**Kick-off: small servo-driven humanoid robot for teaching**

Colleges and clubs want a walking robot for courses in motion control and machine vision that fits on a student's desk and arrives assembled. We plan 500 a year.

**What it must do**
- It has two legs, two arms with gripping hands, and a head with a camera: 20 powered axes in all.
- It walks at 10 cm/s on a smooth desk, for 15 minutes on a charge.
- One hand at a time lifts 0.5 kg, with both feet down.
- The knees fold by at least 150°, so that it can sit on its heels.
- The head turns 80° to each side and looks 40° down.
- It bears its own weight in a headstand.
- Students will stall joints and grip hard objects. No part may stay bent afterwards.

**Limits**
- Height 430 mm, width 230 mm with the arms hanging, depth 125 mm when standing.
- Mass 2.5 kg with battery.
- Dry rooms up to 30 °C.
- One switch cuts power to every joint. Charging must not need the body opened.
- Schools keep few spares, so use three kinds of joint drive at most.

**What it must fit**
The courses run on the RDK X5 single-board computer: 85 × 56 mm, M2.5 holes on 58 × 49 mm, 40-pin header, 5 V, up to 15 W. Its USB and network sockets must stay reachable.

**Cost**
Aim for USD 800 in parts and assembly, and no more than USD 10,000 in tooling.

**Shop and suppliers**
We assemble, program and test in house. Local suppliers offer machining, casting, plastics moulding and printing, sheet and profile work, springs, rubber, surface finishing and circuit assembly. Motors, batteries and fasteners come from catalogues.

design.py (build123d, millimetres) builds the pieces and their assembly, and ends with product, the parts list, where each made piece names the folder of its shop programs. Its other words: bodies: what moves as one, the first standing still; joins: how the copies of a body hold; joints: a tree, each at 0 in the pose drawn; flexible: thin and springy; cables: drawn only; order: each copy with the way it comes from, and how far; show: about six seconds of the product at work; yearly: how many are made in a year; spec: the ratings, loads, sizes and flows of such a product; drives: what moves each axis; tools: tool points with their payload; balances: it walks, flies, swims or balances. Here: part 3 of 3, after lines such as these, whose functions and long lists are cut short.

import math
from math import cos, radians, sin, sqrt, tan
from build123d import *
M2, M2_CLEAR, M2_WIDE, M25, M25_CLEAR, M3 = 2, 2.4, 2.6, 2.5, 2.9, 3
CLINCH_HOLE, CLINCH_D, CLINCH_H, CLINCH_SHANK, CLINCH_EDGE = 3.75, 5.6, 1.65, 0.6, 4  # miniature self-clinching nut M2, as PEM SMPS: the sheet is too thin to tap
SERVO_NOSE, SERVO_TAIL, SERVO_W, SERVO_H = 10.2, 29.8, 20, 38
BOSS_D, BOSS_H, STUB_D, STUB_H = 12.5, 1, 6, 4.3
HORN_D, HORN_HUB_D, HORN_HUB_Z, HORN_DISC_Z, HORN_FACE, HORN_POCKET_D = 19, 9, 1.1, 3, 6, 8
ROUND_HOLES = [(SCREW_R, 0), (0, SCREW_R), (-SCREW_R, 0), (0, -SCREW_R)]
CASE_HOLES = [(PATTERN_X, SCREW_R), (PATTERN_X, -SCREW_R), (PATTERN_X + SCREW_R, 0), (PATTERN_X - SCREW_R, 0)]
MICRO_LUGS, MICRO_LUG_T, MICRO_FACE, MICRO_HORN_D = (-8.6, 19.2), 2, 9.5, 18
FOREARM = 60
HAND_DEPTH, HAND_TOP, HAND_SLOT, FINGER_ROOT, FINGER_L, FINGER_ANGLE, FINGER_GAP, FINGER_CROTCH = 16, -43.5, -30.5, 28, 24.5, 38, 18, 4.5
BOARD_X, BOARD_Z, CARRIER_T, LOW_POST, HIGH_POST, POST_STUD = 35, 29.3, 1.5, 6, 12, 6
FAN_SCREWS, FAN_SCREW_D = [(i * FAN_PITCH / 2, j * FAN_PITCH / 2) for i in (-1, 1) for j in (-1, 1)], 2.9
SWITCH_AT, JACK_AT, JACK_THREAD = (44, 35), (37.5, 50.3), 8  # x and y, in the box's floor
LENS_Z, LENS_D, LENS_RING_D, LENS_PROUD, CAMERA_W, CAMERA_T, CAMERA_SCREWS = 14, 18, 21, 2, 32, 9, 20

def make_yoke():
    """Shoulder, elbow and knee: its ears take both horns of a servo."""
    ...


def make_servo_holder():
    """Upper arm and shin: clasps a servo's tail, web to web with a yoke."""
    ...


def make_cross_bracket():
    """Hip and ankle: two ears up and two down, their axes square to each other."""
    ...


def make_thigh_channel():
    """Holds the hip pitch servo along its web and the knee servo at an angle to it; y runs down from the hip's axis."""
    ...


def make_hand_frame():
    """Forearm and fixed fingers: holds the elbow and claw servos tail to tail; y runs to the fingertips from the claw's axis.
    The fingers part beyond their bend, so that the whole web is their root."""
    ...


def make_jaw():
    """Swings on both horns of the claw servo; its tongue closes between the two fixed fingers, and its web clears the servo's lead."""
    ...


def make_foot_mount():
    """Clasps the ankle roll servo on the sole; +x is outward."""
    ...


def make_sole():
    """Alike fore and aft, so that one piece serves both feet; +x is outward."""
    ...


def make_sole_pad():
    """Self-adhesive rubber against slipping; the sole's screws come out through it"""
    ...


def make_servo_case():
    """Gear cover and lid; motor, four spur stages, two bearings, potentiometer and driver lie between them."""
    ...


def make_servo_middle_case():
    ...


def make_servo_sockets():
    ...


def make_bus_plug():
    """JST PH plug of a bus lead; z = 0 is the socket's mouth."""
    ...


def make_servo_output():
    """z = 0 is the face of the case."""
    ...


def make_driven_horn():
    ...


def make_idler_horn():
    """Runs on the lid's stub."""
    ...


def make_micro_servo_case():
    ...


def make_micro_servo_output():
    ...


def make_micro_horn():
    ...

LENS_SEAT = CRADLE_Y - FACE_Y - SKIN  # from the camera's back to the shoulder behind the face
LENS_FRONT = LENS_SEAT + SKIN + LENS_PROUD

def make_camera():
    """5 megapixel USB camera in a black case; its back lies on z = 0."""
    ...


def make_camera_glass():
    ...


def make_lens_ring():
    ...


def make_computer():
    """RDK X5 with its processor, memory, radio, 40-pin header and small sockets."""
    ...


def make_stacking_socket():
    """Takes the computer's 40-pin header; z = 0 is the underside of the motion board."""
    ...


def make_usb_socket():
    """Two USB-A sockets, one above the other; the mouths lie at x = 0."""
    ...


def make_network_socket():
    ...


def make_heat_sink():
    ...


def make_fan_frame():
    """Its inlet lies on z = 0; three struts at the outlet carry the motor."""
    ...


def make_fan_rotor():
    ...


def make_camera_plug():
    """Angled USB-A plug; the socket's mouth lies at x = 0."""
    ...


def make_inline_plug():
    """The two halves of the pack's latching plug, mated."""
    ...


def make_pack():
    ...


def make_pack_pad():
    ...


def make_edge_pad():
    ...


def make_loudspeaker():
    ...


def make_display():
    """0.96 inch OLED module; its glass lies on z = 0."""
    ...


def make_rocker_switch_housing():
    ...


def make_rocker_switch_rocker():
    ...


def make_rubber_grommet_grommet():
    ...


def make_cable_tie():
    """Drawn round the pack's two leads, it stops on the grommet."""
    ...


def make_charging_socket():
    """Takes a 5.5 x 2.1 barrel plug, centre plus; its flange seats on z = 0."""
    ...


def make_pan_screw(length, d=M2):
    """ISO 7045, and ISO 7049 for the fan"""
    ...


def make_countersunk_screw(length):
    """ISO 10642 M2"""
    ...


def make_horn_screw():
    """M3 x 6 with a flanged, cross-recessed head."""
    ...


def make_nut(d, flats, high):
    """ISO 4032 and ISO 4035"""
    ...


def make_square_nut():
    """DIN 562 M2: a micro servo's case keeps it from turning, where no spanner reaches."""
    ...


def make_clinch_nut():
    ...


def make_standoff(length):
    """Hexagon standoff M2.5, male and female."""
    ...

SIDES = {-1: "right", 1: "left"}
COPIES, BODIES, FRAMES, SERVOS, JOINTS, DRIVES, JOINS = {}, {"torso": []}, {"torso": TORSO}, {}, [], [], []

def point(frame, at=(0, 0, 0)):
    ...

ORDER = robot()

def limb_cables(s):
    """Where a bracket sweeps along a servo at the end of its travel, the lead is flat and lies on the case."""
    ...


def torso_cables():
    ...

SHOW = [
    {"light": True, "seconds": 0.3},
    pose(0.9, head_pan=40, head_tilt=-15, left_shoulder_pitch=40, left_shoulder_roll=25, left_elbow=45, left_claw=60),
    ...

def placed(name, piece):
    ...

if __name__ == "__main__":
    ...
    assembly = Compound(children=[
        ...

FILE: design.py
        *placed("Yoke", make_yoke()),  # Yoke
        *placed("Servo holder", make_servo_holder()),  # Servo holder
        *placed("Hand frame", make_hand_frame()),  # Hand frame
        *placed("Jaw", make_jaw()),  # Jaw
        *placed("Cross bracket", make_cross_bracket()),  # Cross bracket
        *placed("Thigh channel", make_thigh_channel()),  # Thigh channel
        *placed("Foot mount", make_foot_mount()),  # Foot mount
        *placed("Sole", make_sole()),  # Sole
        *placed("Sole pad", make_sole_pad()),  # Sole pad
        *placed("Driven horn", make_driven_horn()),  # Driven horn
        *placed("Shoulder horn", make_driven_horn()),  # Shoulder horn
        *placed("Idler horn", make_idler_horn()),  # Idler horn
        *placed("Servo case", make_servo_case()),  # Servo case
        *placed("Servo middle case", make_servo_middle_case()),  # Servo middle case
        *placed("Servo sockets", make_servo_sockets()),  # Servo sockets
        *placed("Servo output", make_servo_output()),  # Servo output
        *placed("Bus plug", make_bus_plug()),  # Bus plug
        *placed("Micro servo case", make_micro_servo_case()),  # Micro servo case
        *placed("Micro servo output", make_micro_servo_output()),  # Micro servo output
        *placed("Micro horn", make_micro_horn()),  # Micro horn
        *placed("Camera", make_camera()),  # Camera
        *placed("Camera glass", make_camera_glass()),  # Camera glass
        *placed("Lens ring", make_lens_ring()),  # Lens ring
        *placed("Camera plug", make_camera_plug()),  # Camera plug
        *placed("Computer", make_computer()),  # Computer
        *placed("Stacking socket", make_stacking_socket()),  # Stacking socket
        *placed("USB socket", make_usb_socket()),  # USB socket
        *placed("Network socket", make_network_socket()),  # Network socket
        *placed("Heat sink", make_heat_sink()),  # Heat sink
        *placed("Battery pack", make_pack()),  # Battery pack
        *placed("Pack pad", make_pack_pad()),  # Pack pad
        *placed("Edge pad", make_edge_pad()),  # Edge pad
        *placed("Inline plug", make_inline_plug()),  # Inline plug
        *placed("Loudspeaker", make_loudspeaker()),  # Loudspeaker
        *placed("Display", make_display()),  # Display
        *placed("Switch housing", make_rocker_switch_housing()),  # Switch housing
        *placed("Switch rocker", make_rocker_switch_rocker()),  # Switch rocker
        *placed("Charging socket", make_charging_socket()),  # Charging socket
        *placed("Fan frame", make_fan_frame()),  # Fan frame
        *placed("Fan rotor", make_fan_rotor()),  # Fan rotor
        *placed("Fan screw", make_pan_screw(6.5, FAN_SCREW_D)),  # Fan screw
        *placed("Grommet", make_rubber_grommet_grommet()),  # Grommet
        *placed("Cable tie", make_cable_tie()),  # Cable tie
        *placed("Low standoff", make_standoff(LOW_POST)),  # Low standoff
        *placed("High standoff", make_standoff(HIGH_POST)),  # High standoff
        *placed("Horn screw", make_horn_screw()),  # Horn screw
        *placed("Idler screw", make_horn_screw()),  # Idler screw
        *placed("Screw M2x5", make_pan_screw(5)),  # Screw M2x5
        *placed("Screw M2x6", make_pan_screw(6)),  # Screw M2x6
        *placed("Black screw M2x4", make_pan_screw(4)),  # Black screw M2x4
        *placed("Black screw M2x5", make_pan_screw(5)),  # Black screw M2x5
        *placed("Black screw M2x6", make_pan_screw(6)),  # Black screw M2x6
        *placed("Black screw M2x8", make_pan_screw(8)),  # Black screw M2x8
        *placed("Screw M2.5x6", make_pan_screw(6, M25)),  # Screw M2.5x6
        *placed("Countersunk screw M2x5", make_countersunk_screw(5)),  # Countersunk screw M2x5
        *placed("Nut M2", make_nut(M2, 4, 1.6)),  # Nut M2
        *placed("Nut M2.5", make_nut(M25, 5, 2)),  # Nut M2.5
        *placed("Thin nut M8", make_nut(JACK_THREAD, 13, 4)),  # Thin nut M8
        *placed("Square nut M2", make_square_nut()),  # Square nut M2
        *placed("Clinch nut M2", make_clinch_nut()),  # Clinch nut M2
    ])

AL, BLACK, JET = "aluminium 5052-H32", "#343537 anodised aluminium", "#141415 anodised aluminium"
SHEET_PIECES = ["Front plate", "Rear plate", "Shoulder plate", "Pack tray", "Chest cover", "Back cover", "Neck bracket", "Head cradle", "Face plate", "Head back", "Hood",
                "Yoke", "Servo holder", "Hand frame", "Jaw", "Cross bracket", "Thigh channel", "Foot mount", "Sole"]
BUS_SERVO = "serial bus servo 30 kg cm, twin shaft, 9 to 12.6 V, 3.2 A stalled, 293:1 metal gears, potentiometer, 240 deg"
MICRO_SERVO = "hobby servo micro 13 g, metal gears, 0.18 N m, 6 V, 180 deg"
CAMERA = "USB camera module 5 MP, 120 deg, 5 V 1 W"
COMPUTER = "single-board computer RDK X5, 8 GB, 5 V 15 W"
FAN = "axial fan 30 x 30 x 7, 5 V 0.6 W, 5 m3/h"
SWITCH = "rectangular rocker switch 15 x 10.5, cut-out 13.5 x 8.5, 1-pole, 3 A"


def made(name, material, finish, **more):
    return {name: {"folder": name.lower().replace(" ", "_"), "material": material, "finish": finish, **more}}


def bought(name, material, finish, grams, *threads):
    return {"bought": name, "material": material, "finish": finish, "grams": grams, **({"threads": list(threads)} if threads else {})}


def thread(d, x, y, z0, z1, male=False, pitch=None):
    return {"male": male, "d": d, "pitch": pitch or {M2: 0.4, M25: 0.45, M3: 0.5}[d], "from": [x, y, z0], "to": [x, y, z1]}


def horn(kind, finish):
    return bought(f"servo disc horn 19 mm, {kind}, 4 x M2 on 14, as sold with the servo", "aluminium", finish, 2, *[thread(M2, x, y, HORN_FACE, HORN_DISC_Z) for x, y in ROUND_HOLES])


def standoff(length, grams):
    return bought(f"male-female hexagon standoff M2.5 x {length} + 6, 5 across flats, brass", "brass", "brass", grams, thread(M25, 0, 0, 0, -POST_STUD, True), thread(M25, 0, 0, length, length - 5))


product = {
    "name": "Desktop humanoid robot",
    "yearly": 500,
    "pieces": {
        **{name: entry for piece in SHEET_PIECES for name, entry in made(piece, AL, BLACK).items()},
        **made("Pivot bush", "brass C360", "brass"),
        **made("Sole pad", "rubber", "black rubber"),
        **made("Diffuser", "PC", "white plastic"),
        **made("Board carrier", "acrylic", "clear"),
        **made("Motion board", "FR4", "black plastic"),
        **made("Light board", "FR4", "white plastic"),
        "Servo case": bought(BUS_SERVO, "PA6-GF30", "#161618 plastic", 50, thread(M3, 0, 0, -SERVO_H / 2 - STUB_H, -SERVO_H / 2 - STUB_H + 7),
                             *[thread(M2, x, y, s * SERVO_H / 2, s * (SERVO_H / 2 - 5)) for x, y in CASE_HOLES for s in (-1, 1)]),
        "Servo middle case": bought(BUS_SERVO, "aluminium", "#77797d anodised aluminium", 5),
        "Servo sockets": bought(BUS_SERVO, "PA66", "white plastic", 1),
        "Servo output": bought(BUS_SERVO, "steel", "steel", 2, thread(M3, 0, 0, STUB_H - 0.1, STUB_H - 7.5)),
        "Driven horn": horn("25T", JET),
        "Shoulder horn": horn("25T", "aluminium"),
        "Idler horn": horn("plain bore 6", JET),
        "Bus plug": bought("JST PH plug of a bus lead, 3 poles", "PA66", "white plastic", 0.1),
        "Micro servo case": bought(MICRO_SERVO, "PA6-GF30", "black plastic", 12.3),
        "Micro servo output": bought(MICRO_SERVO, "brass", "brass", 0.7, thread(M2, 0, 0, MICRO_FACE - 1, MICRO_FACE - 5.5)),
        "Micro horn": bought("servo disc horn 18 mm, 21T, 4 x M2", "aluminium", JET, 1.6, *[thread(M2, x, y, MICRO_FACE, MICRO_FACE - 2.5) for x, y in ROUND_HOLES]),
        "Camera": bought(CAMERA, "ABS", "black plastic", 14, thread(LENS_D, 0, 0, LENS_FRONT, LENS_SEAT, True, 0.5), *[thread(M2, 0, s * CAMERA_SCREWS / 2, 0, 5) for s in (-1, 1)]),
        "Camera glass": bought(CAMERA, "glass", "#101420 plastic", 0.2),
        "Lens ring": bought("lens lock ring M18 x 0.5", "aluminium", "aluminium", 0.5, thread(LENS_D, 0, 0, 0, LENS_PROUD, False, 0.5)),
        "Camera plug": bought("angled USB-A plug of the camera's lead", "PVC", "black plastic", 4),
        "Computer": bought(COMPUTER, "FR4", "black plastic", 32),
        "Stacking socket": bought("board stacking socket, 40 poles in two rows at 2.54, 3 A a contact", "PBT-GF30", "black plastic", 2.8),
        "USB socket": bought(COMPUTER, "steel", "zinc steel", 5),
        "Network socket": bought(COMPUTER, "steel", "zinc steel", 5),
        "Heat sink": bought("extruded heat sink 40 x 30 x 8, with thermal adhesive", "aluminium", JET, 10.8),
        "Fan frame": bought(FAN, "PBT-GF30", "black plastic", 4),
        "Fan rotor": bought(FAN, "PBT-GF30", "dark grey plastic", 2.5),
        "Fan screw": {"bought": "TAPPING 2.9x6.5", "finish": "blackened steel"},
        "Battery pack": bought("lithium polymer battery pack 11.1 V 2500 mAh 10C, with a balancing protection board that reads its own thermistor", "lithium polymer cells in shrink sleeve", "black plastic", 155),
        "Pack pad": bought("self-adhesive foam pad 80 x 50 x 1", "foam", "black foam", 0.4),
        "Edge pad": bought("self-adhesive foam pad 24 x 13 x 1", "foam", "black foam", 0.03),
        "Inline plug": bought("inline latching plug pair, 2 poles, 25 A", "PA66", "black plastic", 3),
        "Loudspeaker": bought("cavity loudspeaker 28 x 24 x 9, 4 ohm, 3 W, self-adhesive", "ABS", "black plastic", 7),
        "Display": bought("OLED display module 0.96 inch, 128 x 64, I2C, 3.3 V", "glass", "black plastic", 3.5),
        "Switch housing": bought(SWITCH, "PA66", "black plastic", 1.4),
        "Switch rocker": bought(SWITCH, "PA66", "black plastic", 0.5),
        "Charging socket": {"bought": "JACK 5.5x2.1", "finish": "nickel"},
        "Grommet": {**bought("rubber grommet for a 10 mm hole, 10 x 7, 1 mm panel", "rubber", "black rubber", 0.6), "flexible": True},
        "Cable tie": bought("nylon tie 2.5 wide, tail cut off", "PA66", "black plastic", 0.1),
        "Low standoff": standoff(LOW_POST, 1.1),
        "High standoff": standoff(HIGH_POST, 2.2),
        "Horn screw": bought("flange head screw M3 x 6, cross recess", "steel", "blackened steel", 0.6, thread(M3, 0, 0, 0, -6, True)),
        "Idler screw": bought("flange head screw M3 x 6, cross recess", "steel", "nickel", 0.6, thread(M3, 0, 0, 0, -6, True)),
        # Every screw that runs in metal takes low-strength threadlocker, which is not listed as a join
        "Screw M2x5": {"bought": "ISO7045 M2x5", "finish": "nickel"},
        "Screw M2x6": {"bought": "ISO7045 M2x6", "finish": "nickel"},
        "Black screw M2x4": {"bought": "ISO7045 M2x4", "finish": "blackened steel"},
        "Black screw M2x5": {"bought": "ISO7045 M2x5", "finish": "blackened steel"},
        "Black screw M2x6": {"bought": "ISO7045 M2x6", "finish": "blackened steel"},
        "Black screw M2x8": {"bought": "ISO7045 M2x8", "finish": "blackened steel"},
        "Screw M2.5x6": {"bought": "ISO7045 M2.5x6"},
        "Countersunk screw M2x5": {"bought": "ISO10642 M2x5"},
        "Nut M2": {"bought": "ISO4032 M2"},
        "Nut M2.5": {"bought": "ISO4032 M2.5"},
        "Thin nut M8": {"bought": "ISO4035 M8x1"},
        "Square nut M2": bought("square thin nut M2, DIN 562", "steel", "zinc steel", 0.12, thread(M2, 0, 0, 0, 1.2)),
        "Clinch nut M2": bought("miniature self-clinching nut M2 for a 3.75 hole, serrated", "steel", "blackened steel", 0.3, thread(M2, 0, 0, -CLINCH_SHANK, CLINCH_H)),
    },
    "bodies": BODIES,
    "joins": JOINS,
    "joints": JOINTS,
    "drives": DRIVES,
    "balances": True,

    # The payload is for one claw at a time, with both feet on the floor
    "tools": [{"on": f"Hand frame-{k}", "at": point(FRAMES[f"{side} forearm"], (0, 0, -FOREARM - FINGER_ROOT - 5)), "payload_kg": 0.5} for k, side in enumerate(SIDES.values(), 1)],
    # Pack 11.1 V (12.6 full), 25 A: inline plug, terminal J1, slow 15 A fuse F1 that passes the 25 A peaks, then the high-side switch Q1, which the rocker on J2 turns on; either cuts all drives.
    # Charging: a 12.6 V, 2 A lithium charger (constant current, then constant voltage) on the barrel socket, J14, the 3 A fuse F2 and the electronic fuse U10, ahead of Q1.
    #   U10 shuts out more than 13.1 V or a reversed plug, limits to 2.2 A and leaves the socket's pin dead. While the robot runs, the charger only slows the drain.
    # Bus rail, pack volts: 18 servos, each with its own driver and potentiometer, 0.1 A idle, 1.1 A at rated torque, 3.2 A stalled, about 7 A in all when walking.
    #   Six three-core chains: shoulder pitch and hip roll (J3, J5; 0.8 A walking), hip pitch to ankle roll (J4, J6; 1.6 A), shoulder roll to claw (J7, J8; 1.2 A).
    #   The servos' own JST PH contacts carry 2 A for long, so each chain has a resettable 3 A fuse (F3 to F8) that holds 2 A on the warm board, passes a step's peaks and opens within seconds on a
    #   blocked limb or a crushed lead. Not all joints of a chain can hold rated torque at once. Six chains and the converters draw 14.5 A at most for long, within F1 and J1.
    # 5 V, 5 A from U1: computer (3 A, through the 40-pin header) and its USB camera, fan (J16, 0.12 A, on with the rail), chest light (J11, 0.5 A), amplifier U7 and loudspeaker (J15).
    # 6 V, 2 A from U2: head pan and tilt (J9, J10; 0.8 A stalled each), pulsed by U4.
    # 3.3 V, 0.3 A from U3: microcontroller U4, inertial sensor U5, bus buffer U6, microphone, display (J12). No brakes.
    "cables": [*limb_cables(-1), *limb_cables(1), *torso_cables()],
    "order": ORDER,
    "show": SHOW,
    "spec": {"grams": 2060, "volts": 11.1, "loads": [{"on": "Hood-1", "newtons": 21, "way": [0, 0, -1]},  # its own weight, in a headstand
                                                     *[{"on": f"Hand frame-{k}", "newtons": 5, "way": [0, 0, -1]} for k in (1, 2)],
                                                     *[{"joint": f"{side} claw", "newton_metres": 2.94} for side in SIDES.values()]]},  # stalled on a hard object
}
